We assemble pool kits for a large pool manufacturer, which reopens our price every year. Its customers now want an automatic cleaner in the kit: a suction-side pool cleaner that runs from the filter pump they already own.

1. We need 50,000 a year. The cleaner with its hose should cost us no more than 28 euros ex works, with tooling spread over three years.
2. It works from a pump flow of 8 cubic metres an hour, with 0.3 bar of suction at the cleaner. It has no electrical supply of its own. Debris goes to the pump's basket.
3. It travels over floor and walls unattended, rights itself after a fall, and gets away from steps and ladders.
4. It takes up grit of 3 mm, and doesn't stick fast when a leaf covers its inlet.
5. It reaches the floor 8 m from the skimmer, measured level, in water 2.5 m deep.
6. Hose connections follow the usual 38 mm (1.5 inch) taper: 38 mm at the root, 2.5 degrees a side, 41 mm long, with 34 mm engaged. The skimmer fitting takes a male end.
7. Everything packs in a carton with a floor of 900 by 500 mm. Cleaner and hose weigh under 4.5 kg.
8. It lives in chlorinated water and sun, and must not scratch a vinyl liner.
9. The owner clears a blockage and changes the wearing part without tools. That part should last 2,500 running hours.
10. Nothing breaks when a hand pulls or pushes the cleaner with 100 N, when the hose is hauled off with 200 N, or when a blocked inlet puts the pump's full 0.8 bar of vacuum on it.

The designer's answer:

The pump gives me 8 cubic metres an hour, or 2.2 kg of water a second, at 0.3 bar. That water has to drive the cleaner, hold it to the surface and carry the dirt.

**Moving without a motor**

A turbine with gears and walking feet would steer better. It needs a rotor, a gear train and bearings in the dirty stream, where 3 mm grit can jam them, and every one of those pieces counts against 28 euros. I choose a soft tube that pinches itself shut a few times a second. Each stop of the water column jerks the head forward.

The tube's waist is 12 by 34 mm open, or 320 mm². Full flow passes it at 6.9 m/s, so the pressure inside falls by ½ × 1000 × 6.9² = 24 kPa, and the waist closes. A chamber round the tube is joined to the hose through the gap between two concentric pipes, so suction there opens the waist again. The inner pipe's bore is 22.4 mm, which gives 5.6 m/s. The stopped stream is then worth about 2.2 × 5.6 = 12 N. The grip on the floor weakens at the same moment, because the flow has stopped. Beat and speed need a trial.

The diaphragm is silicone, 2.4 mm thick, with a fin along each fold. Pinched flat it is 44.6 mm wide, in a PP shell with a bore of about 47 mm there.

**Holding the floor and still letting grit in**

A rigid shoe loses its grip on a curved corner and can mark a liner. I use a flexible TPU disc, 436 mm across its 36 fins, which fits the 500 mm carton. Its web is 2.5 mm thick. If it lay flat it would seal against the floor and starve the inlet, so it arches from 3.5 mm at the valleys of its rim to 8.5 mm at the hub. Eighteen runners hold it up under suction.

The disc turns loosely on a TPU foot, between the foot's sole and two posts. Seven slots in the sole are 7 mm high and total about 960 mm². If leaves cover them, two small windows above the disc, 160 mm² together, still admit water. They cost about 160 / 1120 = 14% of the sweeping flow, and I accept that. I estimate the hold at 50 N, still to be measured.

**Keeping the head upright and turning it away**

The pipe leans at 48 degrees, so the hose leaves upward and forward. Weight alone could right the head, but the hose takes about 2.6 kg of my 4.5 kg. I therefore pair a hollow float with a small ballast, about 136 mm lower. The ballast is 24 mm steel bar, 41 mm long: 18.5 cm³, 146 g, or about 1.2 N under water in a sealed casing. Stainless bar would need no casing. Plated mild steel costs less, and a welded ABS cap and cup keep it dry. Ribs inside crush onto the bar so that it doesn't rattle.

A keel of webs and ribs carries the ballast. Its sleeve slides over the ABS body and is keyed to it. The float arm's collar meets the sleeve on a plane slanted by 22 degrees, so it can't turn either, and one nut clamps both.

For ladders I fit a free-turning hoop, 288 mm across, on the pipe. It stands about 70 mm ahead of the disc, so it meets a wall first and rolls the head aside. It is HDPE, and its C-shaped hub clicks under a step in the pipe.

**Letting the hose twist**

The head must turn under the hose, or the hose winds up. Shell and outer pipe therefore form one cassette that spins in two acetal bearings: the clamp at the mouth and a bushing in the neck. There is no motor, so friction has to stay small. Each bearing has 0.25 mm of play a side and runs in water. I leave out seals, because a little leakage under water does no harm.

An acetal C-ring in the pipe's groove takes the pull, through a slip washer, into eight ribs in the nut. At 200 N the ring's ledge carries 200 / 102 mm² = 2 MPa. The ribs carry 200 / 35 mm² = 5.7 MPa, which is low for acetal, with its yield of about 60.

**Nine metres of hose in a 900 mm carton**

The slant distance is √(8² + 2.5²) = 8.4 m. One long coil won't lie on the carton's floor without tight bends, and it keeps their set. Sections of 800 mm fit, and each adds 766 mm once joined. Eleven give 8.43 m, which leaves nothing for curves; twelve give 9.19 m.

I buy the spiral-wound hose and mould LDPE cuffs onto it, over three ribs at each end. The tapers wedge by friction. Nothing fixes their depth, but 7 mm remain before the shoulder, enough to take up differences between mouldings. A clip with a zinc core weighs down the first length, near the head.

**Making 50,000 a year**

At this volume every plastic piece but the bought hose is injection moulded, and the diaphragm is moulded in silicone. That asks for draft, even walls near 2.5 mm and pockets that open along the mould's pull. Body, keel, float arm and pipes part lengthwise, with cores for their bores. Both threads are round, 52 by 4 mm and only 1 mm deep, so the acetal nut and the PP shell strip off their cores without unscrewing gear. Float and ballast casing are ABS, which welds well with ultrasound. The product has no screws, cables or powered parts.

**Putting it together and taking it apart**

The ballast is welded into the keel and the float into its arm, and both slide down over the body. The cassette goes up through the mouth. Bushing, C-ring, washer and nut follow at the neck. The foot stretches over the body's flange, the disc over the foot's sole, and the deflector clicks on.

The diaphragm goes in last, with its ring and the inner pipe, up through the foot. The clamp snaps in behind it, and its lip lies under the diaphragm's flange. The owner reverses only these last steps: squeeze two buttons, let the clamp drop, and draw the diaphragm out.

**Check against the brief**

- Cost: not costed, so 28 euros isn't shown; hose, moulds and labour must be priced. Stripped threads, bought hose, plated bar and snap or friction joints serve it.
- Pump flow and suction: the waist's 24 kPa and the foot's 4.7 make 29 of the 30 kPa before friction, so it isn't shown. Loss and beat are to be measured, and the waist widened if need be. Dirt goes on to the pump's basket.
- Travel, righting and escape from ladders: to be tested.
- Grit of 3 mm: met, with 3.5 mm at the rim's valleys, the lowest place on its way in.
- Covered inlet: windows provided, but full flow through them would take 96 kPa, and only 30 are there. Larger ones must be sized; release to be tested.
- Reach: met, 9.19 m of hose for 8.4 m.
- Hose taper: met at the pipe and at every male cuff, the skimmer's included: 38 mm, 2.5 degrees, 41 mm long, 34 mm engaged.
- Carton floor: met. The disc is 436 mm wide and the sections are 800 mm long; the head, about 510 mm long, lies lengthwise.
- Mass: met, about 4.0 kg of the 4.5, with 2.6 in the hose.
- Liner, chlorine and sun: under the head only soft TPU touches the floor; the hose and the deflector are polyethylene. ABS is the weaker choice in sunlight, and acetal in chlorine, so resistant grades must be chosen and ageing is to be tested.
- Service without tools: met. The life of 2,500 hours is to be tested.
- Hand load of 100 N: to be tested. With the hose held rigid, a push on the keel bends the outer pipe to 100 × 264 / 2760 = 9.6 MPa at the first cuff's mouth. ABS yields near 40 MPa and takes that briefly, but pipe and keel have little in hand if the load stays on. The roots of keel and float arm must still be worked out, and thickened if too weak. A limp hose gives way first.
- Hauling with 200 N: the swivel carries it, as worked above. I expect a hose joint to slip at about 100 N; to be tested.
- Vacuum of 0.8 bar: the shell sees 0.08 × 26.8 / 2.5 = 0.9 MPa, and buckles only at about 1300 / 3.36 × (2.5 / 25.6)³ = 0.36 MPa of vacuum, so it holds. The bought hose is to be tested against collapse.

design.py (build123d, millimetres) builds the pieces and their assembly, and ends with product, the parts list, where each made piece names the folder of its shop programs. Its other words: bodies: what moves as one, the first standing still; joins: how the copies of a body hold; joints: a tree, each at 0 in the pose drawn; holds_by: the pair that keeps a setting, or hand, or load; lifted: off the floor for this move; order: each copy with the way it comes from, and how far; show: about six seconds of the product at work; limbs: a latch, tab or flap that bends as part of its piece; yearly: how many are made in a year; spec: the ratings, loads, sizes and flows of such a product. Part 1 of 2:

FILE: design.py
"""Suction-side diaphragm pool cleaner with twelve hose sections.

Water sweeps the floor under the disc, and runs through the foot's slots, the diaphragm and the inner pipe into the hose.
The gap between the two pipes joins the hose to the chamber round the diaphragm: suction there opens its waist, and fast
flow shuts it. To clear or change the diaphragm, squeeze the two buttons, let the clamp drop out, and draw the diaphragm
with its inner pipe out through the foot; nothing else comes off.
"""
import functools
import math

from build123d import *


# Pieces on the pipe axis are drawn along z, with x toward the keel. A size that ends in _s is a distance up that axis.
lean = 48  # pipe axis above the floor
axis_start = (3, 0, 31)  # where the pipe axis passes through the body's flange
draft, light_draft = 1, 0.6
wall, rib_t = 2.5, 2
slip = 0.15  # a side, between small mouldings that are pushed together
play = 0.25  # a side, between large ones, and between those that run

# Ultrasonic step joints, drawn as welded
weld_step, weld_play, weld_gap = 1.2, 0.05, 0.1  # the tongue's depth, its play a side, and what stays open at the outer step
director_h, director_w = 0.4, 0.5  # the energy director melts down by its height; the shoulders then still stand clear by slip

# Disc
fin_count, fin_tip_r, fin_root_r, fin_height = 36, 217.5, 160, 23
fin_base_t, fin_top_t = 4, 2
tongue_r, tongue_w, valley_r, valley_round = 194, 6, 166, 3.5
disc_hub_r, disc_hub_top, disc_crease_r = 68, 12.5, 92
web_line = [(disc_hub_r + 1, 8.5), (disc_crease_r, 6), (valley_r, 3.5), (tongue_r - 6, 0), (tongue_r, 0)]  # the underside: (radius, height)
runner_count, runner_rs = 18, (88, 98, 158, 164)  # ribs under the web keep it off the floor under suction
disc_gate_r, disc_gate_d = 110, 4.4  # the sprue's boss on the first runner
hole_groups, big_hole_d, big_hole_r, small_hole_d = 6, 9, 81, 5.5
small_holes = [(98, 0), (121, 0), (146, -10), (146, 10)]  # radius, angle
disc_turn = 15

# Foot pad
foot_corners = [(72, 24), (57, 37), (53, 46), (25, 64), (-26, 64), (-64, 26)]  # one side
lip_corners = [(61, 22), (21, 49), (-21, 49), (-50, 21)]
foot_top, flange_under, flange_top, foot_rim, foot_round = 34, 28, 31.5, 2.8, 2.5
post_x, post_y, post_w, post_t = 11.5, 60, 16, 5
foot_bore_r, foot_neck_r, sole_r, sole_h = 46, 48.8, 54, 9
# The floor's path is the rim's gap and the disc's holes (4500 mm2), then the slots (960 mm2); the windows (160 mm2) lie beside it.
# At 8 cubic metres an hour 85% of the flow sweeps the floor, and 4.7 kPa in the foot and 0.2 under the disc hold the head with 50 N.
slot_angles, slot_w, rear_slot_w, slot_h = (22.5, 67.5, 112.5), 16, 42, 7
relief_window_y, relief_window_z = (3, 17), (17, 23)  # two in the front of the neck, above the disc

# Body
barrel_r, barrel_blend = 36, 2.5
seam_s, shoulder_s, collar_s, neck_s = 37, 155, 186, 199
button_at, button_tilt = (-2, 14), 69  # centre (x, s), angle from x
button_size, button_tip_r = (15, 6.5), 1.5  # half the length and width of a leaf, and its tips' radius
seat_r, shoulder_r, cone_top_r, cone_top_s = 34.6, 33, 27.4, 185.6  # under the sleeve
mouth_r, clamp_seat_s, neck_bore_r = 33.2, 34, 22.8
key_w, key_h, key_length = 3, 1.2, 30

# Weight holder: sleeve, side fins and keel. The keel is drawn upright, as (x, height above the floor).
sleeve_t, joint_s, joint_tilt = 2.45, 169, 22  # sleeve and collar meet on a slanted plane
bump_angles, bump_s, bump_size = (118, 180, 242), 51, (1.6, 2.6, 11)
side_fin_rib_s, side_fin_tip_s = 101, 166
side_fin = [(-15, seam_s), (-9, seam_s), (11.5, side_fin_rib_s), (-0.5, side_fin_tip_s), (-2.5, side_fin_tip_s)]  # (x, s)
side_fin_y = (51, 34.5)  # at the seam and at the tip
keel = [(87, 88), (110, 14), (147, 9.5), (158, 36), (163, 104), (149, 140), (134, 141)]
keel_rounds = {1: 10, 2: 14, 3: 30, 4: 60}  # corner: radius
keel_half_w, keel_top_half_w, web_t = 21, 5, 3
deck = [(87, 80), (162, 56)]  # the wall over the weight
gussets_x, gusset_w, gusset_h = (130, 148), 12, 8
keel_cells = [
    [(93.5, 75), (110, 70), (110, 48), (106, 46), (105, 44), (103, 44)],
    [(112.5, 69), (128, 64), (128, 46.5), (112.5, 48.5)],
    [(130.5, 63.5), (140, 60.5), (135, 44.5), (130.5, 46)],
    [(142.5, 59.5), (157, 55), (155.5, 37.5), (148, 19.5), (144, 14.5), (141.5, 14.5), (143.5, 20), (143, 24.5), (137.5, 43)],
]
keel_window, keel_window_round = [(115, 91), (145, 74), (159, 94), (149, 128), (136, 128)], 14
keel_eye_at, keel_eye_size, keel_eye_tilt = (124, 75), (5.5, 2.6), -15
weight_at, weight_tilt, weight_half_w = (123.2, 29.8), -40, 23
weight_size, weight_round, cap_round = (27.5, 18), 7.5, 3  # half diagonals of a rhombus, corner and edge radius
ballast_d, ballast_length, ballast_room, cap_t, cap_lip = 24, 41, 42, 2.6, 0.7
crush_t, crush_h, crush_bite = 1.2, 3, 0.3  # ribs in each cap, which the weld's travel drives onto the ballast's rim
cap_shoulder = web_t / 2 + slip

# Float and float arm
float_nose, float_tail = (-58, 141), (-98, 81)  # (x, s)
float_half_h, float_fat = 16, 0.42  # fattest at this share of the length from the nose
float_crown = (33, 11, 27)  # its widest point: from the nose, below the middle line, to the side
band_half_w, band_t, float_t, float_rim = 7, 3.2, 2.6, 0.6
float_seam, float_shoulder = 4, band_half_w + slip  # the seam lies to the right, within 6 of the horn on that dome's rim
collar_t, collar_lip = 3, 2
arm_ribs = [(40, 13.5, 19.5), (50, 10.5, 14.5), (60, 8, 10.5), (70, 5, 8)]  # distance out, height, half width
spine_t, spine_depth, spine_root_x = 4, 7, -36.3  # the spine goes on under the flange, from the sleeve to the cradle

# Nut
nut_top_s, nut_rs = 246, (30.3, 27.3, 21.3)  # radius at foot, middle and top
flute_count, flute_w, flute_depth = 16, 5.5, 1.5
nut_ribs, nut_bore_r, nut_waist_r = 8, 19.3, 23

# Swivel
journal_r, journal_top_s, bushing_flange_r, bushing_flange_t = 20, 208, 24, 2
c_ring_t, c_ring_r, c_groove_r, c_ring_gap = 2.5, 23, 18.8, 30
washer_r, washer_t = 23.7, 1.5
tab_w, tab_t, tab_end_s = 9, 1.3, -2  # of the clamp
clamp_lip_r, clamp_lip_s = 16.5, 21.4  # its lip lies just under the diaphragm's flange
c_ring_s = neck_s + bushing_flange_t + 0.3
washer_s = c_ring_s + c_ring_t
end_float = 0.7  # more than the nut can be drawn down by, so that it never grips the pipe
thrust_s = washer_s + washer_t + end_float

# Cassette: shell, diaphragm, inner pipe and their rings
nose_s, nose_r, nose_bore_r = 25, 20.3, 17.8  # the inner pipe's collar and the diaphragm's ring pass through the nose
shell_floor_s, shell_seat_s, shell_top_s = 35, 146, 163
shell_rs, shell_rim_r = (25.8, 26.8), 28.3  # radius at the floor and under the seat
socket_r, socket_grip, plug_h = 24.9, 0.04, 2.5  # the outer pipe's end plugs the shell's socket, and seals the chamber
inlet_s, outlet_s, throat_r, skin = 22, 142, 13.5, 2.4
# Pinched flat, the waist is 38 wide inside and 44.6 over its fins, in a bore of 47.4.
waist = [(38, 13.4, 13.4), (48, 11.8, 14.4), (62, 7.8, 16.3), (76, 6, 17), (90, 7.8, 16.3), (106, 11.8, 14.4), (118, 13.4, 13.4)]  # s, half gap, half width
lip_travel = 9  # degrees that each flat side bends in, until they press on each other beside the folds
seal_h = 0.8  # the inlet's ribs are squeezed by a fifth of the wall
fold_fin_y, fold_fin_s = 20.2, (62, 92)
diaphragm_ribs_y, diaphragm_ribs_s, diaphragm_ribs_top_s = (-10, -6, -2, 2, 6, 10), 88, 96
# The ring goes on the empty diaphragm. The barb then squeezes the wall under it by 29% in passing; seated, it is squeezed by 12%.
barb_s, barb_r, ring_s, ring_w, ring_t = 122, throat_r + 0.4, 131, 6, 1.8
ring_bore_r, outlet_r = throat_r + skin - 0.3, 17
inner_top_s, inner_bore_r, guide_count, guide_s, guide_r = 345, 11.2, 4, 305, 14.9
spacer_t, spacer_spokes = 3.4, 5
plug_s = shell_seat_s + spacer_t + 0.1

# Moulded round threads, 52 x 4, on the nut and on the cassette. They taper with the draft, and the sockets strip off their cores
thread_r, thread_pitch, thread_depth, thread_round, thread_flank = 26, 4, 1, 0.8, 30
thread_start, thread_lag = 1.7, 1.45  # from the socket's mouth to its ridge, and on to the male ridge, whose flank it bears on
nut_turns, shell_turns = 2, 1.5

# Outer pipe and deflector
pipe_r, cuff_s = 18, 344
pipe_flange_r = 27.5
hub_s, hub_h, hub_t, hub_mouth, deflector_turn = 247, 39, 3.4, 26, 207
hub_bore_r = pipe_r + play  # at its top; the draft widens it below
pipe_step_s = hub_s + hub_h  # the deflector floats up against this step
hoop_r, hoop_z, hoop_h, hoop_t = 144, 14.5, 7.5, 3
spoke_count, spoke_w, first_spoke = 3, 10, 60
spoke_line, spoke_bends = [(20, 13), (56, 19.5), (124, 44.5), (140.5, 31)], (150, 18, 16)  # (radius, height)
spoke_flare = [(38, spoke_w / 2), (56, 9), (69, 17), (76, 30), (77.3, 44), (76.6, 60)]  # (distance out, half width), seen from 45 degrees above
spoke_rib = [(20, 8.5), (57, 15), (112, 36), (135, 37), (129, 41), (120, 41.8), (110, 40.3), (55, 24), (20, 18)]

# Hose: 38 mm (1.5 inch) sectional cleaner hose with taper cuffs
sections, section_length = 12, 800
hose_r, hose_bore_r = 21.5, 19
rib_pitch, rib_flank = 5, 13
spigot_r, spigot_length, spigot_in, spigot_taper = 19, 41, 34, 2.5
cuff_r, female_length, male_length = 23.5, 29, 17
ribs_start, ribs_end = 14, 2  # the hose's ends, from the female's mouth and from the male's shoulder; the cuffs are moulded over three ribs
# The tapers wedge over the whole spigot, and nothing fixes their depth. They are drawn where they first grip. A hand pushes them on by 3 or 4 mm,
# to 0.2 a side and a hold of 100 N; the 7 mm to the shoulder close 0.6 of diameter, more than the 0.4 by which two mouldings may differ.
cuff_grip = 0.045  # a side
section_pitch = section_length - spigot_in
leader = [(281, -10, 333), (317, -50, 364), (352, -118, 376), (364, -204, 348), (332, -288, 274), (252, -337, 188),
          (147, -346, 115), (26, -317, 78), (-96, -278, 66), (-196, -205, 61), (-243, -112, 46), (-255, 1, 29)]
coil_step = 45  # clockwise from -x, a radius at each step
coil_radii = [251, 247, 244, 248, 266, 301, 307, 302, 297, 304, 314, 317, 316, 346, 356, 348,
              347, 352, 361, 364, 361, 391, 408, 393, 394, 400, 406, 413, 406, 436, 485]

# Hose weight: a zinc core in the back of a plastic clip, whose two jaws spring round the hose
hose_weight_at, hose_weight_turn = ribs_start + 21 * rib_pitch, -45
hose_weight_length, jaw_rs = 27, (23.5, 24)  # radius at the ends and in the middle
back_rs, back_shift = (23, 24.5), 6.5  # the same of its back, about an axis that lies so far off the hose's
ridge_h = 0.5  # sits between two ribs of the hose, so that the weight stays where it is put
hose_weight_mouth, core_mouth = 110, 230  # degrees; the mouth is 35 wide, on a hose of 43
jaw_bead_r, jaw_preload = 1.2, 0.4  # a bead along each jaw's tip presses on the hose
casing_t, core_gate = 1.2, (3, 1)
core_pin_d, core_pin_r, core_pin_angles = 1.8, 24.8, (145, 180, 215)
back_x = -back_shift - back_rs[1]

ON_PIPE = Pos(axis_start) * Rot(0, 90 - lean, 0)
FLOOR = Plane(ON_PIPE.inverse())  # the floor and the upright plane, as the pieces on the pipe axis see them
UPRIGHT = Plane(ON_PIPE.inverse() * Plane.XZ.location)
JOINT = Plane(Pos(0, 0, joint_s) * Rot(0, -joint_tilt, 0))
float_length = math.dist(float_nose, float_tail)
FLOAT = Plane((float_nose[0], 0, float_nose[1]), x_dir=(float_tail[0] - float_nose[0], 0, float_tail[1] - float_nose[1]), z_dir=(0, -1, 0))
WEIGHT = Plane(UPRIGHT.location * Pos(*weight_at) * Rot(0, 0, weight_tilt))
NUT_MOUTH = Pos(0, 0, collar_s) * Rot(0, 0, 90)  # z runs into the threaded socket, and the thread starts on x
SHELL_MOUTH = Pos(0, 0, shell_top_s) * Rot(180, 0, 90)
BASE = (Align.CENTER, Align.CENTER, Align.MIN)


def lean_in(depth, angle=draft):
    return depth * math.tan(math.radians(angle))


def outline(points, plane=Plane.XZ, rounds=None):
    """A polygon on a plane; rounds gives the radius of single corners, by their number."""
    with BuildSketch(plane) as sketch:
        with BuildLine():
            Polyline(points, close=True)
        make_face()
        for corner, radius in (rounds or {}).items():
            fillet(sketch.vertices().sort_by_distance((*points[corner], 0))[0], radius)
    face = sketch.sketch.face()
    return face if face.normal_at().dot(plane.z_dir) > 0 else -face


def both_sides(corners):
    return corners + [(x, -y) for x, y in reversed(corners)]


def inset(face, amount):
    """The face, drawn in all round."""
    with BuildSketch(Plane(face)) as sketch:
        add(Plane(face).to_local_coords(face))
        offset(amount=-amount, kind=Kind.INTERSECTION)
    return sketch.sketch.face()


def male_root(depth):
    """The radius of a male thread's root, so far inside the socket's mouth."""
    return thread_r - thread_depth - lean_in(depth, light_draft)


def female_root(depth):
    return male_root(depth) + thread_depth + slip


def thread_ridge(male, turns):
    """The ridge of either thread, with the socket's mouth at z = 0. The socket's is half a turn longer."""
    root, way, start = (male_root, 1, thread_start + thread_lag) if male else (female_root, -1, thread_start)
    flank, sunk = math.radians(thread_flank), 0.3
    high, wide = thread_depth - thread_round * (1 - math.sin(flank)), thread_round * math.cos(flank)
    base = wide + lean_in(high + sunk, thread_flank)
    with BuildPart() as ridge:
        with BuildSketch(Plane.XZ.shift_origin((root(start), 0, start))):
            with BuildLine():
                ThreePointArc((way * high, -wide), (way * thread_depth, 0), (way * high, wide))
                Polyline((way * high, wide), (-way * sunk, base), (-way * sunk, -base), (way * high, -wide))
            make_face()
        with BuildLine():
            Helix(thread_pitch, thread_pitch * (turns if male else turns + 0.5), root(start), (0, 0, start), cone_angle=-light_draft)
        sweep(is_frenet=True)
    return ridge.part


def weld_tongue(shape, outside, inside, seam):
    """The inner half of a lip, between these offsets of its outline, with the energy director under it. Its middle is still to be cut out."""
    side = (outside + inside) / 2 - weld_play
    crest = (side + inside) / 2
    with BuildPart() as tongue:
        loft([shape(seam, crest + director_w / 2), shape(seam - director_h, crest + 0.03)])
        loft([shape(seam, crest - director_w / 2), shape(seam - director_h, crest - 0.03)], mode=Mode.SUBTRACT)
        extrude(shape(seam, side), weld_step + weld_gap)
    return tongue.part


def weld_rebate(shape, outside, inside, seam):
    """What the other lip gives up to that tongue; the director melts into its flat floor."""
    with BuildPart() as rebate:
        extrude(shape(seam, (outside + inside) / 2), -weld_step)
    return rebate.part


# Disc, foot and body

def web_under(radius):
    """The height of the web's underside above the floor."""
    (r0, z0), (r1, z1) = next(pair for pair in zip(web_line, web_line[1:]) if radius <= pair[1][0])
    return z0 + (z1 - z0) * (radius - r0) / (r1 - r0)


def make_disc():
    under, bore_r = sole_h + play, foot_neck_r + 2 * play
    in_web = [(r, web_under(r) + 1) for r in (fin_root_r, valley_r, web_line[-2][0], tongue_r - 1)]
    fin_side = [(fin_tip_r + 2.5, fin_height - 2), (fin_tip_r - 2, fin_height + 1), (fin_root_r, web_under(fin_root_r) + wall - 0.1), *in_web, (tongue_r - 1, 0)]
    fin_section = [(-fin_base_t / 2, 0), (fin_base_t / 2, 0), (fin_top_t / 2, fin_height + 1), (-fin_top_t / 2, fin_height + 1)]
    with BuildPart() as fin:
        extrude(outline(fin_side, rounds={0: 2.5, 1: 2.5}), fin_base_t, both=True)
        extrude(outline(fin_section, Plane.YZ), 2 * fin_tip_r, mode=Mode.INTERSECT)
    start, heel, toe, end = runner_rs
    with BuildPart() as runner:
        extrude(outline([(start, web_under(start) + 0.5), (heel, 0), (toe, 0), (end, web_under(end) + 0.5)]), rib_t, both=True)
        extrude(outline(both_sides([(0, rib_t / 2 - 0.3), (sole_h, rib_t / 2 + 0.1)]), Plane((0, 0, 0), x_dir=(0, 0, 1), z_dir=(1, 0, 0))), end, mode=Mode.INTERSECT)
    # the ramp leads debris down to the sole, and ends level with the roofs of its slots
    ramp_ring = [(sole_r + 1, under), (sole_r + 1.3, slot_h), (sole_r + 2.5, slot_h), (sole_r + 8, under)]
    web = [*web_line, *[(r, z + wall) for r, z in reversed(web_line)]]
    notch_half_w = tongue_r * math.sin(math.pi / fin_count) - tongue_w / 2 + 0.5
    notch = [(valley_r, -valley_round), (tongue_r + 1, -notch_half_w), (tongue_r + 1, notch_half_w), (valley_r, valley_round)]
    with BuildPart() as disc:
        revolve(outline([(bore_r, under), *ramp_ring, *web, (disc_hub_r, disc_hub_top), (bore_r, disc_hub_top)]), Axis.Z)
        with BuildSketch():
            with PolarLocations(0, fin_count, 180 / fin_count):
                add(outline(notch, Plane.XY, {0: valley_round, 3: valley_round}))
            with PolarLocations(big_hole_r, hole_groups, 180 / hole_groups):
                Circle(big_hole_d / 2)
            for radius, angle in small_holes:
                with PolarLocations(radius, hole_groups, angle):
                    Circle(small_hole_d / 2)
        extrude(amount=disc_hub_top + 1, mode=Mode.SUBTRACT)
        with PolarLocations(0, fin_count):
            add(fin.part)
        with PolarLocations(0, runner_count, 180 / fin_count):
            add(runner.part)
        with PolarLocations(disc_gate_r, 1, 180 / fin_count):
            Cone(disc_gate_d / 2, disc_gate_d / 2 + 0.2, web_under(disc_gate_r) + 1, align=BASE)
    return disc.part


def relief_windows():
    """They keep the foot from being sucked fast when leaves cover its slots."""
    (y0, y1), (z0, z1) = relief_window_y, relief_window_z
    with BuildPart() as windows:
        with BuildSketch(Plane.YZ.offset(20)):
            with Locations([(side * (y0 + y1) / 2, (z0 + z1) / 2) for side in (1, -1)]):
                RectangleRounded(y1 - y0, z1 - z0, 2)
        extrude(amount=foot_neck_r - 19, taper=-light_draft)
    return windows.part


def sole_slot(width):
    """A channel through the sole, of that mean width."""
    splay = lean_in(slot_h / 2, 10)
    with BuildPart() as slot:
        extrude(outline([(-width / 2 - splay, 0), (width / 2 + splay, 0), (width / 2 - splay, slot_h), (splay - width / 2, slot_h)], Plane.YZ), 2 * sole_r)
    return slot.part


def make_foot_pad():
    shelf, post_foot = flange_under - wall, disc_hub_top + play
    with BuildPart() as foot:
        extrude(outline(both_sides(foot_corners), Plane.XY.offset(shelf)), foot_top - shelf)
        fillet(foot.edges().group_by(Axis.Z)[-1] + foot.edges().group_by(Axis.Z)[0], foot_round)
        # channel for the body's flange, and the lip over it
        channel = inset(outline(both_sides(foot_corners), Plane.XY.offset(flange_under)), foot_rim)
        extrude(channel, flange_top - flange_under, mode=Mode.SUBTRACT)
        extrude(outline(both_sides(lip_corners), Plane.XY.offset(flange_top)), foot_top, mode=Mode.SUBTRACT)
        # the disc turns on the neck, between the sole and the posts
        revolve(outline([(0, 0), (sole_r - 3, 0), (sole_r, slot_h - 0.5), (sole_r, sole_h), (foot_neck_r, sole_h), (foot_neck_r, shelf), (0, shelf)]), Axis.Z)
        with Locations([(post_x, side * (post_y - post_t / 2), post_foot) for side in (1, -1)]):
            Box(post_w, post_t, shelf - post_foot, align=BASE)
        # mouth, the slots that let water and dirt in, and the windows
        Cylinder(foot_bore_r, flange_top, align=BASE, mode=Mode.SUBTRACT)
        with Locations([Rot(0, 0, side * angle) for angle in slot_angles for side in (1, -1)]):
            add(sole_slot(slot_w), mode=Mode.SUBTRACT)
        with Locations(Rot(0, 0, 180)):
            add(sole_slot(rear_slot_w), mode=Mode.SUBTRACT)
        add(relief_windows(), mode=Mode.SUBTRACT)
    return foot.part


def button_outline(y, gap=0):
    """A leaf: what two circles have in common."""
    long, short = button_size
    r = (long**2 + short**2) / (2 * short)
    with BuildSketch(Plane.XZ.offset(y)) as sketch:
        for side, mode in ((1, Mode.ADD), (-1, Mode.INTERSECT)):
            with Locations(Pos(*button_at) * Rot(0, 0, button_tilt) * Pos(0, side * (r - short))):
                Circle(r + gap, mode=mode)
        fillet(sketch.vertices(), button_tip_r + gap)
    return sketch.sketch


def barrel_bore():
    """The room inside the body, from below the mouth to the top of the neck."""
    start = -60
    mouth = [(mouth_r + lean_in(clamp_seat_s - start, 0.55), start), (mouth_r, clamp_seat_s)]
    barrel = [(seat_r - wall, clamp_seat_s), (shoulder_r - wall, shoulder_s + 2), (cone_top_r - wall, collar_s - 2.5)]
    return outline([(0, start), *mouth, *barrel, (neck_bore_r + 0.15, collar_s - 1.2), (neck_bore_r, neck_s), (0, neck_s)])


def key(more):
    """The rib on the barrel that keeps the weight holder from turning."""
    with BuildPart() as rib:
        with BuildSketch(Plane.XY.offset(seam_s)):
            with Locations((-seat_r, 0)):
                Rectangle(2 * (key_h + more), key_w + 2 * more)
        extrude(amount=key_length + more, taper=draft)
    return rib.part


def barrel_section(height, more):
    """The barrel cut level at that height above the floor, and grown by so much: a section of its blend into the flange."""
    with BuildSketch(FLOOR.offset(height)) as sketch:
        with Locations((axis_start[0] + lean_in(height - axis_start[2], 90 - lean), 0)):
            Ellipse(barrel_r / math.sin(math.radians(lean)) + more, barrel_r + more)
    return sketch.sketch


def make_body():
    eaves = flange_top - lean_in(70, light_draft)
    with BuildPart() as flange:
        extrude(inset(outline(both_sides(foot_corners), FLOOR.offset(flange_under)), foot_rim + 0.1), flange_top - flange_under)
        roof = outline([(-70, 0), (70, 0), (70, eaves), (0, flange_top), (-70, eaves)], Plane(FLOOR.location * Plane.YZ.location))
        extrude(roof, 80, both=True, mode=Mode.INTERSECT)
    seat = [(seat_r, seam_s), (shoulder_r, shoulder_s), (cone_top_r, cone_top_s)]
    tip_r = male_root(neck_s - collar_s)
    neck = [(male_root(0), cone_top_s + 0.3), (tip_r, neck_s - 0.4), (tip_r - 0.4, neck_s)]
    with BuildPart() as body:
        revolve(outline([(0, -50), (barrel_r, -50), (barrel_r, seam_s), *seat, *neck, (0, neck_s)]), Axis.Z)
        split(bisect_by=FLOOR.offset(flange_under))
        add(flange.part)
        loft([barrel_section(flange_top + rise * barrel_blend, grow * barrel_blend) for rise, grow in ((-0.35, 1.3), (0.3, 0.35), (1.2, -0.1))])
        add(key(0))
        revolve(barrel_bore(), Axis.Z, mode=Mode.SUBTRACT)
        for side in (1, -1):  # windows for the clamp's buttons
            loft([button_outline(side * 25, slip), button_outline(side * 40, slip + lean_in(15))], mode=Mode.SUBTRACT)
        add(NUT_MOUTH * thread_ridge(True, nut_turns))
    return body.part


# Weight holder and ballast

def sleeve_profile(more):
    """The body's barrel and cone above the seam, grown by so much."""
    return outline([(0, seam_s), (seat_r + more, seam_s), (shoulder_r + more, shoulder_s), (cone_top_r + more, collar_s), (0, collar_s)])


def weight_outline(z, more=0):
    long, short = weight_size
    grow = 1 + more * math.hypot(long, short) / (long * short)
    corners = [(long * grow, 0), (0, short * grow), (-long * grow, 0), (0, -short * grow)]
    return outline(corners, Plane.XY.offset(z), dict.fromkeys(range(4), weight_round + more))


def side_blade():
    """A hollow blade on the sleeve's flank, highest at its lower end."""
    root_y, (low_y, high_y) = 28, side_fin_y
    slope = [(-root_y, seam_s), (-low_y, seam_s), (-high_y, side_fin_tip_s), (-root_y, side_fin_tip_s)]
    with BuildPart() as fin:
        extrude(outline(side_fin, Plane.XZ.offset(root_y), {0: 2.8, 1: 2.8}), low_y - root_y + 1, taper=light_draft)
        extrude(outline(slope, Plane.YZ), 30, both=True, mode=Mode.INTERSECT)
        with BuildSketch(Plane.XZ.offset(root_y)) as pockets:
            add(inset(outline(side_fin, Plane.XY), rib_t + 0.2))
            with Locations((0, side_fin_rib_s)):
                Rectangle(40, rib_t, mode=Mode.SUBTRACT)
        extrude(pockets.sketch, low_y, taper=-light_draft, mode=Mode.SUBTRACT)
    return fin.part


def keel_half():
    """A web with a rim, and a deck and ribs over the weight's seat; all pockets open to the side."""
    shape = outline(keel, Plane.XY, keel_rounds)
    (x0, z0), (x1, z1) = deck
    knee_z, top_z = keel[4][1], keel[-1][1] + 5
    narrowing = [(0, 0), (0, keel_half_w + 1), (z1, keel_half_w), (knee_z, keel_top_half_w + 3), (top_z, keel_top_half_w), (top_z, 0)]
    seat = Pos(*weight_at) * Rot(0, 0, weight_tilt)
    with BuildPart() as half:
        extrude(shape, keel_half_w, taper=light_draft)
        extrude(outline(narrowing, Plane.YZ), 200, mode=Mode.INTERSECT)
        with BuildSketch(Plane.XY.offset(web_t / 2)) as pockets:
            add(inset(shape, wall + 0.3))
            add(outline([(x0, z0), (x0, 0), (x1, 0), (x1, z1)], Plane.XY), mode=Mode.SUBTRACT)
            add([outline(cell, Plane.XY) for cell in keel_cells])
            add(seat * weight_outline(0, slip))
        extrude(pockets.sketch, keel_half_w, taper=-light_draft, mode=Mode.SUBTRACT)
        for x in gussets_x:
            z = z0 + (z1 - z0) * (x - x0) / (x1 - x0)
            extrude(outline([(z - 1, 0), (z - 1, gusset_w), (z + gusset_h, 1), (z + gusset_h, 0)], Plane.YZ.offset(x)), rib_t / 2, both=True)
        with BuildSketch() as openings:
            add(outline(keel_window, Plane.XY, {1: keel_window_round, 2: keel_window_round}))
            with Locations(keel_eye_at):
                Ellipse(*keel_eye_size, rotation=keel_eye_tilt)
            add(seat * weight_outline(0, slip - cap_lip))
        extrude(openings.sketch, web_t / 2, mode=Mode.SUBTRACT)
    return half.part


def make_weight_holder():
    with BuildPart() as bump:
        Sphere(1)
        scale(by=bump_size)
    with BuildPart() as holder:
        add(side_blade())
        add(UPRIGHT.location * keel_half())
        mirror(about=Plane.XZ)
        revolve(sleeve_profile(play + sleeve_t), Axis.Z)
        with Locations([Rot(0, 0, angle) * Pos(seat_r + sleeve_t - 0.3, 0, bump_s) for angle in bump_angles]):
            add(bump.part)
        revolve(sleeve_profile(play), Axis.Z, mode=Mode.SUBTRACT)
        add(key(play), mode=Mode.SUBTRACT)
        split(bisect_by=JOINT, keep=Keep.BOTTOM)
    return holder.part


def weight_half(tongue):
    """Its lip passes through the keel's web and is welded to the other half's. The straight ABS walls carry the sound from the horn on the roof."""
    roof, seam = ballast_room / 2, weld_step / 2 * (-1 if tongue else 1)
    lip_end = seam + weld_step + weld_gap if tongue else seam - weld_step
    seat_x = ballast_d / 2 - crush_bite + ballast_length / 2 - roof  # where the ribs' 45 degree edges meet the roof
    with BuildPart() as room:
        loft([weight_outline(seam, -cap_t), weight_outline(roof, -cap_t - lean_in(roof, light_draft))])
        with PolarLocations(0, 4):
            rib = [(seat_x, roof), (seat_x + crush_h, roof - crush_h), (weight_size[0], roof - crush_h), (weight_size[0], roof)]
            add(extrude(outline(rib), crush_t / 2, both=True, mode=Mode.PRIVATE), mode=Mode.SUBTRACT)
    with BuildPart() as half:
        loft([weight_outline(cap_shoulder), weight_outline(weight_half_w, -lean_in(weight_half_w, light_draft))])
        fillet(half.edges().group_by(Axis.Z)[-1], cap_round)
        extrude(weight_outline(lip_end, -cap_lip), cap_shoulder - lip_end)
        if tongue:
            add(weld_tongue(weight_outline, -cap_lip, -cap_t, seam))
        else:
            add(weld_rebate(weight_outline, -cap_lip, -cap_t, seam), mode=Mode.SUBTRACT)
        add(room.part, mode=Mode.SUBTRACT)
    return half.part


def make_weight_cap():
    with BuildPart() as cap:
        add(weight_half(tongue=True))
    return cap.part


def make_weight_cup():
    with BuildPart() as cup:
        add(weight_half(tongue=False))
    return cup.part


def make_ballast():
    with BuildPart() as ballast:
        Cylinder(ballast_d / 2, ballast_length)
    return ballast.part


# Float and float arm

def egg(z=0, more=0):
    """The float's outline, nose at the origin: two half ellipses that meet where it is fattest."""
    fat = float_fat * float_length
    with BuildSketch(Plane.XY.offset(z)) as sketch:
        with BuildLine():
            EllipticalCenterArc((fat, 0), fat + more, float_half_h + more, start_angle=90, arc_size=180)
            EllipticalCenterArc((fat, 0), float_length - fat + more, float_half_h + more, start_angle=-90, arc_size=180)
        make_face()
    return sketch.sketch


def dome(more):
    """The egg swelling out sideways from the face of the cradle, toward its crown."""
    x, y, top = float_crown
    rise = top - float_shoulder + more
    with BuildPart() as part:
        for angle in map(math.radians, (0, 18, 36, 52, 68, 82)):
            with BuildSketch(Plane.XY.offset(float_shoulder + rise * (0.6 * math.sin(angle) + 0.28 * angle))):
                add(egg(0, more))
                scale(by=math.cos(angle), about=(x, y, 0))
        loft()
    return part.part


def float_half(tongue):
    """Its lip passes through the cradle and is welded to the other half's, with a tongue or a rebate."""
    outside, inside = -0.55, 0.15 - float_t
    seam = float_seam if tongue else -float_seam
    lip_end = seam + weld_step + weld_gap if tongue else seam - weld_step
    with BuildPart() as half:
        add(dome(float_rim))
        loft([egg(lip_end, outside), egg(float_shoulder, outside + lean_in(float_shoulder - lip_end, light_draft))])
        if tongue:
            add(weld_tongue(egg, outside, inside, seam))
        else:
            add(weld_rebate(egg, outside, inside, seam), mode=Mode.SUBTRACT)
        add(dome(-float_t), mode=Mode.SUBTRACT)
        loft([egg(seam, inside), egg(float_shoulder, inside - lean_in(float_shoulder - seam, light_draft))], mode=Mode.SUBTRACT)
    return half.part


def make_float_right():
    with BuildPart() as half:
        add(float_half(tongue=True))
    return half.part


def make_float_left():
    with BuildPart() as half:
        add(float_half(tongue=False).mirror(Plane.XY))
    return half.part


def arm_rib(out, height, half_w):
    """One side of a cross rib on the float arm's root."""
    root, tip = rib_t / 2 + 0.1, rib_t / 2 - 0.2
    with BuildPart() as rib:
        extrude(outline([(0, 1), (1 - half_w, 1), (1 - half_w, wall + 1), (-4, height), (0, height + 0.6)], Plane.YZ), rib_t, both=True)
        extrude(outline([(-root, 0), (-tip, -half_w), (tip, -half_w), (root, 0)], Plane.XY), 2 * height, mode=Mode.INTERSECT)
    return JOINT.location * Pos(-out, 0, 0) * rib.part


def make_float_arm():
    reach, end_h, end_w = arm_ribs[-1]
    lip_r, end = shoulder_r + collar_t + 0.1, (-reach - 1.5, -end_w)
    root = spine_root_x / math.cos(math.radians(joint_tilt))
    under = [(root + lean_in(1, joint_tilt), 1), (root - lean_in(spine_depth, joint_tilt), -spine_depth), (-reach, -spine_depth), (-reach, 1)]
    cross, spine = Plane(JOINT.location * Plane.YZ.location), Plane(JOINT.location * Plane.XZ.location)
    with BuildPart() as half:
        # flange from the collar's lip out to the cradle, drafted on both faces
        with BuildSketch(JOINT):
            with BuildLine():
                front = EllipticalCenterArc((-4, 0), lip_r + 0.5, lip_r + collar_lip - 1, start_angle=-125, arc_size=125)
                Spline(front @ 0, *[(-out, -w) for out, _, w in arm_ribs[1:-1]], end, tangents=(-(front % 0), (-1, 0.2)))
                Polyline(end, (end[0], 0), front @ 1)
            make_face()
        extrude(amount=wall + 1)
        extrude(outline([(0, wall + 0.5), (-45, wall - 0.3), (-45, 6), (0, 6)], cross), 100, both=True, mode=Mode.SUBTRACT)
        extrude(outline([(0, 0), (-25, lean_in(25)), (-25, -1), (0, -1)], cross.offset(root)), -reach, mode=Mode.SUBTRACT)
        # spine, cross ribs, and the fairing into the cradle
        extrude(outline([(-20, 1), (-20, 21), *[(-out, h + 1) for out, h, _ in arm_ribs], (-reach, 1)], spine), spine_t / 2)
        extrude(outline(under, spine), spine_t / 2)
        for rib in arm_ribs:
            add(arm_rib(*rib))
        extrude(outline([(-reach, 1), (-reach, end_h), (-reach - 7, 3.9), (-reach - 18, 0), (-reach - 5, -1)], spine), band_half_w - 0.5, taper=draft)
        # cradle
        loft([FLOAT.location * egg(z, band_t + crown) for z, crown in ((0, 0.3), (band_half_w / 2, 0.1), (band_half_w, -0.8))])
        loft([FLOAT.location * egg(z, slip - 0.5 + lean_in(z)) for z in (0, 12)], mode=Mode.SUBTRACT)
        loft([FLOAT.location * egg(z, float_rim + slip + lean_in(z)) for z in (band_half_w, 12)], mode=Mode.SUBTRACT)
    with BuildPart() as arm:
        revolve(sleeve_profile(play + collar_t), Axis.Z)
        split(bisect_by=JOINT)
        add(half.part)
        add(half.part.mirror(Plane.XZ))
        revolve(sleeve_profile(play), Axis.Z, mode=Mode.SUBTRACT)
    return arm.part


# Swivel

def make_nut():
    foot_r, mid_r, top_r = nut_rs
    mid_s, flute_s, flute_end_s = (collar_s + nut_top_s) / 2, collar_s + 5, nut_top_s - 4
    with BuildPart() as flute:
        floor = [(foot_r - flute_depth - 0.1, flute_s), (mid_r - flute_depth, mid_s), (top_r + 1, flute_end_s)]
        sides = [(-flute_w / 2, flute_s), (flute_w / 2, flute_s), (flute_w / 2 + 0.5, nut_top_s), (-flute_w / 2 - 0.5, nut_top_s)]
        extrude(outline([*floor, (40, flute_end_s), (40, flute_s)]), flute_w, both=True)
        extrude(outline(sides, Plane.YZ), 40, mode=Mode.INTERSECT)
    with BuildPart() as rib:  # the ribs' lower ends are the thrust shoulder
        back = [(washer_r + 1.3, thrust_s), (nut_waist_r + 0.6, mid_s + 2), (nut_bore_r + 1, flute_end_s)]
        extrude(outline([(journal_r + 0.6, thrust_s), *back, (nut_bore_r + 0.2, flute_end_s)]), rib_t, both=True)
        extrude(outline([(-0.7, thrust_s), (0.7, thrust_s), (1.15, nut_top_s), (-1.15, nut_top_s)], Plane.YZ), 40, mode=Mode.INTERSECT)
    depth = neck_s - collar_s + 0.5
    socket = [(female_root(0) + 0.4, collar_s), (female_root(0.4), collar_s + 0.4), (female_root(depth), collar_s + depth), (washer_r + 1.4, collar_s + depth + 1)]
    bore = [(washer_r + 1.3, thrust_s - 2), (washer_r + 0.6, thrust_s), (nut_waist_r, mid_s + 2), (nut_bore_r + 0.1, nut_top_s - 3), (nut_bore_r, nut_top_s)]
    with BuildPart() as nut:
        with BuildSketch(Plane.XZ):
            with BuildLine():
                ThreePointArc((foot_r, collar_s), (mid_r, mid_s), (top_r, nut_top_s))
                Polyline((foot_r, collar_s), *socket, *bore, (top_r, nut_top_s))
            make_face()
        revolve(axis=Axis.Z)
        with PolarLocations(0, flute_count):
            add(flute.part, mode=Mode.SUBTRACT)
        with PolarLocations(0, nut_ribs):
            add(rib.part)
        add(NUT_MOUTH * thread_ridge(False, nut_turns))
    return nut.part


def make_bushing():
    bore, seat, top = journal_r + play, neck_bore_r - play, neck_s + bushing_flange_t
    with BuildPart() as bushing:
        revolve(outline([(bore + 0.7, collar_s), (seat - 0.7, collar_s), (seat - 0.15, collar_s + 0.6), (seat, neck_s),
                         (bushing_flange_r, neck_s), (bushing_flange_r, top), (bore, top), (bore + 0.18, collar_s + 0.6)]), Axis.Z)
    return bushing.part


def make_c_ring():
    narrow, wide = c_ring_gap / 2 - 4, c_ring_gap / 2 + 10
    with BuildPart() as ring:
        with BuildSketch(Plane.XY.offset(c_ring_s)):
            Circle(c_ring_r)
            Circle(c_groove_r + 0.05, mode=Mode.SUBTRACT)
            add(outline(both_sides([(0, narrow), (2 * c_ring_r, wide)]), Plane.XY), mode=Mode.SUBTRACT)
        extrude(amount=c_ring_t)
    return ring.part


def make_slip_washer():
    with BuildPart() as washer:
        with BuildSketch(Plane.XY.offset(washer_s)):
            Circle(washer_r)
            Circle(journal_r + play, mode=Mode.SUBTRACT)
        extrude(amount=washer_t)
    return washer.part


def tab_back():
    """The inner face of the clamp's tabs, as (radius, s)."""
    return [(mouth_r - play - tab_t + 1, tab_end_s), (mouth_r - play - tab_t, clamp_seat_s - wall + 1)]


def make_clamp():
    """The cassette's lower bearing, with a lip that keeps the diaphragm in. Its two buttons hang on thin tabs and snap into the body's windows."""
    under, bore, rim = clamp_seat_s - wall, nose_r + play, mouth_r - play
    (x, s), (low, high) = button_at, tab_back()
    with BuildPart() as tabs:
        revolve(outline([low, (rim, low[1]), (rim, high[1]), high]), Axis.Z)
        extrude(outline([(x - 1, s), (x + tab_w - 3, s), (x + tab_w, high[1]), (x, high[1])]), 40, both=True, mode=Mode.INTERSECT)
    with BuildPart() as buttons:  # their upper halves are ramps, their lower ends square
        extrude(button_outline(0), 40, both=True)
        revolve(outline([low, (barrel_r - 0.2, low[1]), (barrel_r - 0.4, s), (rim - 0.1, s + button_size[0]), high]), Axis.Z, mode=Mode.INTERSECT)
    lip = [(bore, clamp_lip_s), (clamp_lip_r, clamp_lip_s), (clamp_lip_r + 1, clamp_lip_s - rib_t), (bore + 2, clamp_lip_s - rib_t)]
    with BuildPart() as clamp:
        revolve(outline([(bore + 2.2, under), (rim, under), (rim, clamp_seat_s - 0.6), (rim - 0.5, clamp_seat_s),
                         (bore + 1, clamp_seat_s), (bore + 0.15, clamp_seat_s - 1), *lip], rounds={0: 0.8, -1: 1.5}), Axis.Z)
        add(tabs.part)
        add(buttons.part)
    return clamp.part


# Cassette

def socket_at(s):
    """The radius of the shell's socket, under its thread."""
    return socket_r + lean_in(s - shell_seat_s, light_draft)


def make_shell():
    (low_r, high_r), floor_top = shell_rs, shell_floor_s + wall
    nose = [(nose_bore_r, nose_s + 0.5), (nose_bore_r + 0.5, nose_s), (nose_r - 0.6, nose_s), (nose_r - 0.1, nose_s + 0.5), (nose_r, shell_floor_s)]
    outside = [(low_r, shell_floor_s), (high_r, shell_seat_s - 6), (shell_rim_r - 0.2, shell_seat_s), (shell_rim_r, shell_top_s)]
    plug_top = plug_s + plug_h
    mouth = [(female_root(0) + 0.4, shell_top_s), (female_root(0.4), shell_top_s - 0.4), (female_root(shell_top_s - plug_top), plug_top + 0.8)]
    inside = [(socket_at(plug_top), plug_top), (socket_r, shell_seat_s), (high_r - wall, shell_seat_s), (low_r - wall, floor_top)]
    profile = [*nose, *outside, *mouth, *inside, (nose_bore_r + 1, floor_top), (nose_bore_r + 0.15, floor_top - 1)]
    with BuildPart() as shell:
        revolve(outline(profile, rounds={len(nose): 2, -3: 1}), Axis.Z)
        add(SHELL_MOUTH * thread_ridge(False, shell_turns))
    return shell.part


def waist_body(more):
    with BuildPart() as part:
        for s, gap, width in waist:
            with BuildSketch(Plane.XY.offset(s)):
                Ellipse(gap + more, width + more)
        loft()
    return part.part


def make_diaphragm():
    start, end = waist[0][0], waist[-1][0]
    bore_r, collar_r, groove_r = throat_r - 0.3, nose_bore_r - 0.25, throat_r + skin
    fin = [(15, start + 2), *[(fold_fin_y, s) for s in fold_fin_s], (15, end - 2)]
    with BuildPart() as diaphragm:
        add(waist_body(skin))
        # a fin along each fold, and short ribs that keep the outlet from collapsing
        extrude(outline(fin + [(-y, s) for y, s in reversed(fin)], Plane.YZ), rib_t / 2, both=True)
        for y in diaphragm_ribs_y:
            high = math.sqrt(groove_r**2 - y**2) - 0.35
            rib = [(high - 7, diaphragm_ribs_s), (high, diaphragm_ribs_top_s), (high, end)]
            extrude(outline(rib + [(-x, s) for x, s in reversed(rib)], Plane.XZ.offset(y)), 0.8, both=True)
        add(waist_body(0), mode=Mode.SUBTRACT)
        # inlet: a flange against the shell's nose, and two sealing ribs in its bore
        flange = [(bore_r + 1.3, inlet_s + 1.5), (bore_r + 2.8, inlet_s), (nose_r - 0.3, inlet_s), (nose_r - 0.3, nose_s), (collar_r, nose_s)]
        seals = [(r, nose_s + z + dz) for z in (2, 6) for r, dz in ((collar_r, 0), (nose_bore_r + seal_h, 0.8), (nose_bore_r + seal_h, 1.2), (collar_r, 2.6))]
        revolve(outline([*flange, *seals, (groove_r + 0.2, start), (bore_r, start)]), Axis.Z)
        # outlet: a groove for the ring, and a seat for the inner pipe's barb
        groove = [(outlet_r, ring_s), (groove_r, ring_s), (groove_r, ring_s + ring_w), (outlet_r, ring_s + ring_w)]
        revolve(outline([(bore_r, end), (groove_r + 0.35, end), (outlet_r, barb_s), *groove, (groove_r + 0.2, outlet_s), *reversed(barb())]), Axis.Z)
    return diaphragm.part


def make_diaphragm_ring():
    bore, bottom, top = ring_bore_r, ring_s + 0.1, ring_s + ring_w - 0.1
    with BuildPart() as ring:
        revolve(outline([(bore + 0.5, bottom), (bore + ring_t, bottom), (bore + ring_t - 0.1, top), (bore, top), (bore + 0.06, bottom + 0.5)]), Axis.Z)
    return ring.part


def barb():
    """The inner pipe's lower end, as far as the diaphragm covers it."""
    return [(throat_r - 0.3, barb_s), (barb_r, barb_s + 3), (barb_r, barb_s + 5), (throat_r, barb_s + 5.3), (throat_r, outlet_s)]


def inner_pipe_bore():
    mid = (barb_s + inner_top_s) / 2
    end_r = inner_bore_r + lean_in(mid - barb_s, 0.52)
    return [(end_r, inner_top_s), (inner_bore_r, mid), (end_r, barb_s)]


def make_inner_pipe():
    r = throat_r
    with BuildPart() as guide:  # centres it in the outer pipe
        extrude(outline([(r - 1, guide_s - 12), (guide_r, guide_s - 8), (guide_r, guide_s + 4), (r - 1, guide_s + 12)]), 0.8, both=True)
    # the flow pushes its collar up against the compression ring, in which the land above is a loose fit
    collar = [(outlet_r, outlet_s + 0.3), (outlet_r, shell_seat_s - 0.5), (outlet_r - 0.3, shell_seat_s), (guide_r, shell_seat_s), (guide_r, plug_s), (r, plug_s + 4)]
    with BuildPart() as pipe:
        revolve(outline([*barb(), *collar, (r, inner_top_s - 2), (r - 0.4, inner_top_s), *inner_pipe_bore()]), Axis.Z)
        with PolarLocations(0, guide_count):
            add(guide.part)
    return pipe.part


def make_compression_ring():
    """Squeezed in the shell's socket, under the outer pipe's end. It centres and stops the inner pipe; water passes through its windows."""
    rim_r, bore_r, top = socket_r + socket_grip, guide_r + slip, shell_seat_s + spacer_t
    with BuildPart() as ring:
        revolve(outline([(bore_r + 0.8, shell_seat_s), (rim_r - 0.2, shell_seat_s), (rim_r, shell_seat_s + 0.5), (rim_r + 0.03, top),
                         (bore_r, top), (bore_r, shell_seat_s + 1.2)]), Axis.Z)
        with BuildSketch(Plane.XY.offset(shell_seat_s)):
            Circle(rim_r - wall)
            Circle(bore_r + wall, mode=Mode.SUBTRACT)
            with PolarLocations(0, spacer_spokes, 180):
                Rectangle(rim_r, wall, align=(Align.MIN, Align.CENTER), mode=Mode.SUBTRACT)
        extrude(amount=spacer_t, mode=Mode.SUBTRACT)
    return ring.part


def outer_pipe_bore():
    """From the top down. It is narrowest at the inner pipe's guides, and leaves a full wall under the C-ring's groove."""
    return [(15.72, cuff_s + spigot_in), (guide_r + slip, guide_s), (15.87, journal_top_s + 7),
            (c_groove_r - wall, c_ring_s - 2), (journal_r - wall, collar_s - 3), (22.6, shell_top_s + 1), (22.8, plug_s)]


def taper_r(z):
    """The 38 mm taper of sectional cleaner hose, so far beyond the female cuff's mouth."""
    return spigot_r - lean_in(z + spigot_length - spigot_in, spigot_taper)


def spigot(root_s):
    """A taper spigot with its lead-in."""
    tip_s = root_s + spigot_length
    return [(spigot_r, root_s), (taper_r(spigot_in - 0.6), tip_s - 0.6), (taper_r(spigot_in) - 0.4, tip_s)]


def make_outer_pipe():
    plug_top = plug_s + plug_h
    plug = [(socket_at(plug_s) - 0.4, plug_s), *[(socket_at(s) + socket_grip, s) for s in (plug_s + 0.5, plug_top)], (male_root(shell_top_s - plug_top), plug_top + 0.3)]
    flange = [(male_root(0), shell_top_s - 0.5), (thread_r, shell_top_s), (pipe_flange_r, shell_top_s), (pipe_flange_r, shell_top_s + 2.3), (male_root(0), shell_top_s + 3.3)]
    groove = [(journal_r, c_ring_s - slip), (c_groove_r, c_ring_s - slip), (c_groove_r, washer_s + slip), (journal_r, washer_s + slip)]
    journal = [(journal_r, collar_s - 2), *groove, (journal_r, journal_top_s), (pipe_r, journal_top_s + 8)]
    top = [(pipe_r, pipe_step_s), (spigot_r, pipe_step_s + 0.15), *spigot(cuff_s + spigot_in - spigot_length)]
    with BuildPart() as pipe:
        revolve(outline([*plug, *flange, *journal, *top, *outer_pipe_bore()]), Axis.Z)
        add(SHELL_MOUTH * thread_ridge(True, shell_turns))
    return pipe.part


# Deflector

@functools.cache
def spoke_middle():
    with BuildLine(Plane.XZ) as line:
        FilletPolyline([*spoke_line, (hoop_r - hoop_t / 2, hoop_z + hoop_t / 2)], radius=spoke_bends)
    return line.wire()


def spoke_profile():
    """The section of spoke, shield and hoop."""
    return Face(spoke_middle().offset_2d(hoop_t / 2))


def make_deflector():
    hub_r, hoop_top = hub_bore_r + hub_t, hoop_z + hoop_h
    with BuildPart() as blade:  # what stays of the dished section at each spoke: a strap that flares into the hoop
        with BuildSketch(Plane((0, 0, 0), x_dir=(1, 0, -1), z_dir=(1, 0, 1))):
            with BuildLine():
                flare = Spline(spoke_flare, tangents=((1, 0), (-0.1, 1)))
                Polyline((0, 0), (0, spoke_w / 2), flare @ 0)
                Polyline(flare @ 1, (76, 72), (110, 72), (110, 0))
                mirror(about=Plane.XZ)
            make_face()
        extrude(amount=160)
    with BuildPart() as windows:
        revolve(outline([(0, 0), (hoop_r - 10, 0), (hoop_r - 10, hoop_top), (hoop_r + 5, hoop_top), (hoop_r + 5, 60), (0, 60)]), Axis.Z)
        with PolarLocations(0, spoke_count, first_spoke):
            add(blade.part, mode=Mode.SUBTRACT)
    with BuildPart() as rib:
        extrude(outline(spoke_rib, rounds={1: spoke_bends[0], 7: spoke_bends[0]}), 1.1, both=True)
    with BuildPart() as deflector:
        revolve(spoke_profile(), Axis.Z)
        add(windows.part, mode=Mode.SUBTRACT)
        with PolarLocations(0, spoke_count, first_spoke):
            add(rib.part)
        # the hub is a C that springs open over the spigot and clicks in under the pipe's step
        revolve(outline([(0, 0), (hub_r - 0.1, 0), (hub_r + 0.3, spoke_line[0][1]), (hub_r - 0.1, hub_h), (0, hub_h)]), Axis.Z)
        revolve(outline([(0, 0), (hub_bore_r + 0.9, 0), (hub_bore_r + 0.33, 1), (hub_bore_r, hub_h), (0, hub_h)]), Axis.Z, mode=Mode.SUBTRACT)
        gap = both_sides([(30, hub_mouth / 2 + 3), (0, hub_mouth / 2 - 3)])
        extrude(outline(gap, Plane.XY), hub_h, taper=light_draft, mode=Mode.SUBTRACT)
    return deflector.part


# Hose

def hose_end(end_z, way, ribs):
    """The last ribs of a length of hose, lying straight: from its cut end at that height, up (1) or down (-1)."""
    root_r, halves = hose_r - lean_in(rib_pitch / 2, rib_flank), range(2 * ribs + 1)
    outside = [(hose_r if k % 2 else root_r, end_z + way * k * rib_pitch / 2) for k in halves]
    with BuildPart() as end:
        revolve(outline([(hose_bore_r, end_z), *outside, (hose_bore_r, outside[-1][1])]), Axis.Z)
    return end.part


def make_female_cuff():
    """Mouth at z = 0. Its seat is the 38 mm taper of sectional cleaner hose, and runs on inside the hose's end as far as the spigot goes."""
    in_wall = hose_bore_r + 1
    outside = [(cuff_r - 1.5, 0), (cuff_r, ribs_start - 3), (cuff_r - 0.2, female_length - 0.2), (in_wall, female_length - 0.1), (in_wall, spigot_in)]
    seat = [(taper_r(z) - cuff_grip, z) for z in (spigot_in, 0.8)]
    with BuildPart() as cuff:
        revolve(outline([(taper_r(0) + 0.8, 0), *outside, *seat], rounds={1: 1}), Axis.Z)
        add(hose_end(ribs_start, 1, 5), mode=Mode.SUBTRACT)
    return cuff.part

def make_male_cuff():
    """Shoulder at z = 0, spigot toward +z."""
    in_wall = hose_bore_r + 1
    bore = [(taper_r(spigot_in) - 1.4, spigot_length), (spigot_r - 2, 0), (hose_bore_r - 0.5, -ribs_end), (in_wall, -ribs_end), (in_wall, 0.1 - male_length)]
    with BuildPart() as cuff:
        revolve(outline([(cuff_r - 0.2, 0.2 - male_length), (cuff_r, 0), *spigot(0), *bore], rounds={0: 1, 1: 0.8}), Axis.Z)
        add(hose_end(-ribs_end, -1, 5), mode=Mode.SUBTRACT)
    return cuff.part


@functools.cache
def hose_lay():
    """The middle line of the whole hose, from the pipe: the leader's arch, then the coil on the floor."""
    start = Plane(ON_PIPE * Pos(0, 0, cuff_s))
    step = math.radians(coil_step)
    coil = [(-r * math.cos(k * step), r * math.sin(k * step), cuff_r) for k, r in enumerate(coil_radii, 1)]
    points = [start.origin, start.offset(female_length).origin, *map(Vector, leader + coil)]
    return Edge.make_spline(points, [start.z_dir, (points[-1] - points[-2]).normalized()], scale=False)


def along_lay(distance):
    return hose_lay().position_at(distance, PositionMode.LENGTH)


def across(origin, way):
    return Plane(origin, x_dir=Vector(0, 0, 1).cross(way), z_dir=way)


def straight_at(distance, before, after):
    """The plane at that distance along the hose, square to a short length that a cuff or clip keeps straight."""
    a, b = along_lay(distance - before), along_lay(distance + after)
    return across(a + (b - a) * (before / (before + after)), b - a)


@functools.cache
def mouth(n):
    """The mouth of the female cuff that follows n sections."""
    if n == 0:
        start = Plane(ON_PIPE * Pos(0, 0, cuff_s))
        return across(start.origin, start.z_dir)
    return straight_at(n * section_pitch, male_length + spigot_length - spigot_in, female_length)


def shoulder(n):
    """The shoulder of the male cuff that ends section n."""
    return mouth(n).offset(spigot_in - spigot_length)


def hose_weight_seat():
    return straight_at(hose_weight_at, hose_weight_length / 2, hose_weight_length / 2)


def hose_weight_place():
    """The weight on its seat, with its mouth toward x."""
    return Plane(hose_weight_seat().location * Rot(0, 0, hose_weight_turn))


def hose_line(n):
    """The middle line of section n: straight in its cuffs and under the hose weight, and along the lay between them."""
    straights = [(mouth(n - 1), ribs_start, spigot_in, (n - 1) * section_pitch), (shoulder(n), -male_length, -ribs_end, n * section_pitch)]
    if n == 1:
        straights.insert(1, (hose_weight_seat(), -hose_weight_length / 2, hose_weight_length / 2, hose_weight_at))
    edges = [Edge.make_line(plane.offset(start).origin, plane.offset(end).origin) for plane, start, end, _ in straights]
    for (this, _, end, here), (following, start, _, there) in zip(straights, straights[1:]):
        steps = max(round((there - here) / 70), 1)
        between = [along_lay(here + end + (there + start - here - end) * k / steps) for k in range(1, steps)]
        edges.append(Edge.make_spline([this.offset(end).origin, *between, following.offset(start).origin], [this.z_dir, following.z_dir], scale=False))
    return Wire(edges)


def mitred_skin(points, radius, rise):
    """The faces of a chain of beads from point to point. Each swells by so many degrees toward its middle and is mitred to the next."""
    ways = [(b - a).normalized() for a, b in zip(points, points[1:])]
    mitres = [Plane(p, z_dir=u + v) for p, u, v in zip(points, ways[:1] + ways, ways + ways[-1:])]
    faces, seam = [], across(points[0], ways[0]).from_local_coords((0.6, -0.8)) - points[0]
    for start, end, way in zip(mitres, mitres[1:], ways):
        half = (end.origin - start.origin).length / 2
        crest, swell = start.origin + way * half, lean_in(half, rise)
        for mitre, side in ((start, -1), (end, 1)):
            flank = Edge.make_line(crest + seam * (radius + swell), crest + way * (2 * half * side) + seam * (radius - swell))
            faces.append(Face.revolve(flank, 360, Axis(crest, way)).split(mitre, Keep.ALL).sort_by(Axis(crest, way * side))[0])
        seam -= end.z_dir * (2 * seam.dot(end.z_dir))
    return faces


def round_edge(face, centre):
    """The round edge of a face about that point."""
    return Wire([edge for edge in face.edges() if edge.geom_type != GeomType.LINE and (edge.arc_center - centre).length < 0.01])


def make_hose(n):
    """Bought spiral-wound hose, all lengths alike, bent as it lies."""
    line = hose_line(n)
    ribs = round(line.length / rib_pitch)
    points = [line.position_at(k / ribs) for k in range(ribs + 1)]
    outside = mitred_skin(points, hose_r - lean_in(line.length / ribs / 2, rib_flank), rib_flank)
    bore = mitred_skin([points[0], *points[4:-4:6], points[-3], points[-1]], hose_bore_r, 0)
    ends = [Face(round_edge(outside[k], points[k]), [round_edge(bore[k], points[k])]) for k in (0, -1)]
    return Solid(Shell(outside + bore + ends))


def hose_weight_solid(rings, less, open_angle):
    """A C round the hose, of crowned rings (radii, shift toward -x), drawn in all round by so much, and open by that angle toward +x."""
    half, bore = hose_weight_length / 2 - less, hose_r - 0.04 + less
    x, y = 40 * math.cos(math.radians(open_angle / 2)), 40 * math.sin(math.radians(open_angle / 2))
    with BuildPart() as solid:
        for (end_r, mid_r), shift in rings:
            end_r -= 0.6 * less
            with BuildSketch(Plane.XZ.shift_origin((-shift, 0, 0))):
                with BuildLine():
                    ThreePointArc((end_r, -half), (mid_r - less, 0), (end_r, half))
                    Polyline((end_r, half), (0, half), (0, -half), (end_r, -half))
                make_face()
            revolve(axis=Axis((-shift, 0, 0), (0, 0, 1)))
        revolve(outline([(0, half), (bore + lean_in(half), half), (bore, 0), (bore + lean_in(half), -half), (0, -half)]), Axis.Z, mode=Mode.SUBTRACT)
        opening = [(0, 0), (x, -y), (40, -y), (40, y), (x, y)]
        loft([Pos(shift, 0, z) * outline(opening, Plane.XY) for z, shift in ((-half, -0.4), (0, 0), (half, -0.4))], ruled=True, mode=Mode.SUBTRACT)
    return solid.part


def make_hose_weight_core():
    with BuildPart() as core:
        add(hose_weight_solid([(back_rs, back_shift)], casing_t, core_mouth))
    return core.part


def core_as_cast():
    """The core with the stub of its gate."""
    with BuildPart() as core:
        add(make_hose_weight_core())
        with Locations((back_x + casing_t, 0, 0)):
            Box(0.4, core_gate[0] + 0.4, core_gate[1] + 0.4)
    return core.part


def make_hose_weight():
    with BuildPart() as pins:  # they hold the core in the mould, and leave their holes in both ends
        with Locations([Rot(0, 0, angle) * Pos(core_pin_r, 0, hose_weight_length / 2 - casing_t) for angle in core_pin_angles]):
            Cylinder(core_pin_d / 2, casing_t, align=BASE)
        mirror(about=Plane.XY)
    bore, ridge_w = hose_r, (ridge_h + 0.2) / lean_in(1, rib_flank + 3)
    with BuildPart() as ridge:
        section = outline([(bore - ridge_h, 0), (bore + 0.2, -ridge_w), (bore + 0.2, ridge_w)])
        revolve(section.rotate(Axis.Z, 90), Axis.Z, 180)
    with BuildPart() as beads:
        with Locations([Rot(0, 0, side * (hose_weight_mouth / 2 + 5)) * Pos(hose_r - jaw_preload + jaw_bead_r, 0, 0) for side in (1, -1)]):
            Cone(jaw_bead_r, jaw_bead_r - lean_in(hose_weight_length / 2, light_draft), hose_weight_length / 2, align=BASE)
        mirror(about=Plane.XY)
    with BuildPart() as weight:
        add(hose_weight_solid([(back_rs, back_shift), (jaw_rs, 0)], 0, hose_weight_mouth))
        add([ridge.part, beads.part])
        add([core_as_cast(), pins.part], mode=Mode.SUBTRACT)
    return weight.part


if __name__ == "__main__":
    female_cuff, male_cuff = make_female_cuff(), make_male_cuff()
    on_leader = hose_weight_place().location
    assembly = Compound(children=[
        ON_PIPE * make_body(),  # Body-1
        ON_PIPE * make_weight_holder(),  # Weight holder-1
        ON_PIPE * WEIGHT.location * make_weight_cap(),  # Weight cap-1
        ON_PIPE * WEIGHT.location * Rot(180, 0, 0) * make_weight_cup(),  # Weight cup-1
        ON_PIPE * WEIGHT.location * make_ballast(),  # Ballast-1
        ON_PIPE * make_float_arm(),  # Float arm-1
        ON_PIPE * FLOAT.location * make_float_right(),  # Float right-1
        ON_PIPE * FLOAT.location * make_float_left(),  # Float left-1
        ON_PIPE * make_nut(),  # Nut-1
        ON_PIPE * make_bushing(),  # Bushing-1
        ON_PIPE * make_slip_washer(),  # Slip washer-1
        ON_PIPE * make_clamp(),  # Clamp-1
        Location() * make_foot_pad(),  # Foot pad-1
        Rot(0, 0, disc_turn) * make_disc(),  # Disc-1
        ON_PIPE * make_shell(),  # Shell-1
        ON_PIPE * make_diaphragm(),  # Diaphragm-1
        ON_PIPE * make_diaphragm_ring(),  # Diaphragm ring-1
        ON_PIPE * make_inner_pipe(),  # Inner pipe-1
        ON_PIPE * make_compression_ring(),  # Compression ring-1
        ON_PIPE * make_outer_pipe(),  # Outer pipe-1
        ON_PIPE * make_c_ring(),  # C-ring-1
        ON_PIPE * Pos(0, 0, hub_s) * Rot(0, 0, deflector_turn) * make_deflector(),  # Deflector-1
        *[mouth(n).location * female_cuff for n in range(sections)],  # Female cuff
        *[shoulder(n + 1).location * male_cuff for n in range(sections)],  # Male cuff
        Location() * make_hose(1),  # Hose A-1
        Location() * make_hose(2),  # Hose B-1
        Location() * make_hose(3),  # Hose C-1
        Location() * make_hose(4),  # Hose D-1
        Location() * make_hose(5),  # Hose E-1
        Location() * make_hose(6),  # Hose F-1
        Location() * make_hose(7),  # Hose G-1
        Location() * make_hose(8),  # Hose H-1
        Location() * make_hose(9),  # Hose I-1
        Location() * make_hose(10),  # Hose J-1
        Location() * make_hose(11),  # Hose K-1
        Location() * make_hose(12),  # Hose L-1
        on_leader * make_hose_weight(),  # Hose weight-1
        on_leader * make_hose_weight_core(),  # Hose weight core-1
    ])

blue, white = "#0a2ee0 plastic", "#f2f2f4 plastic"
hoses = [f"Hose {letter}" for letter in "ABCDEFGHIJKL"]
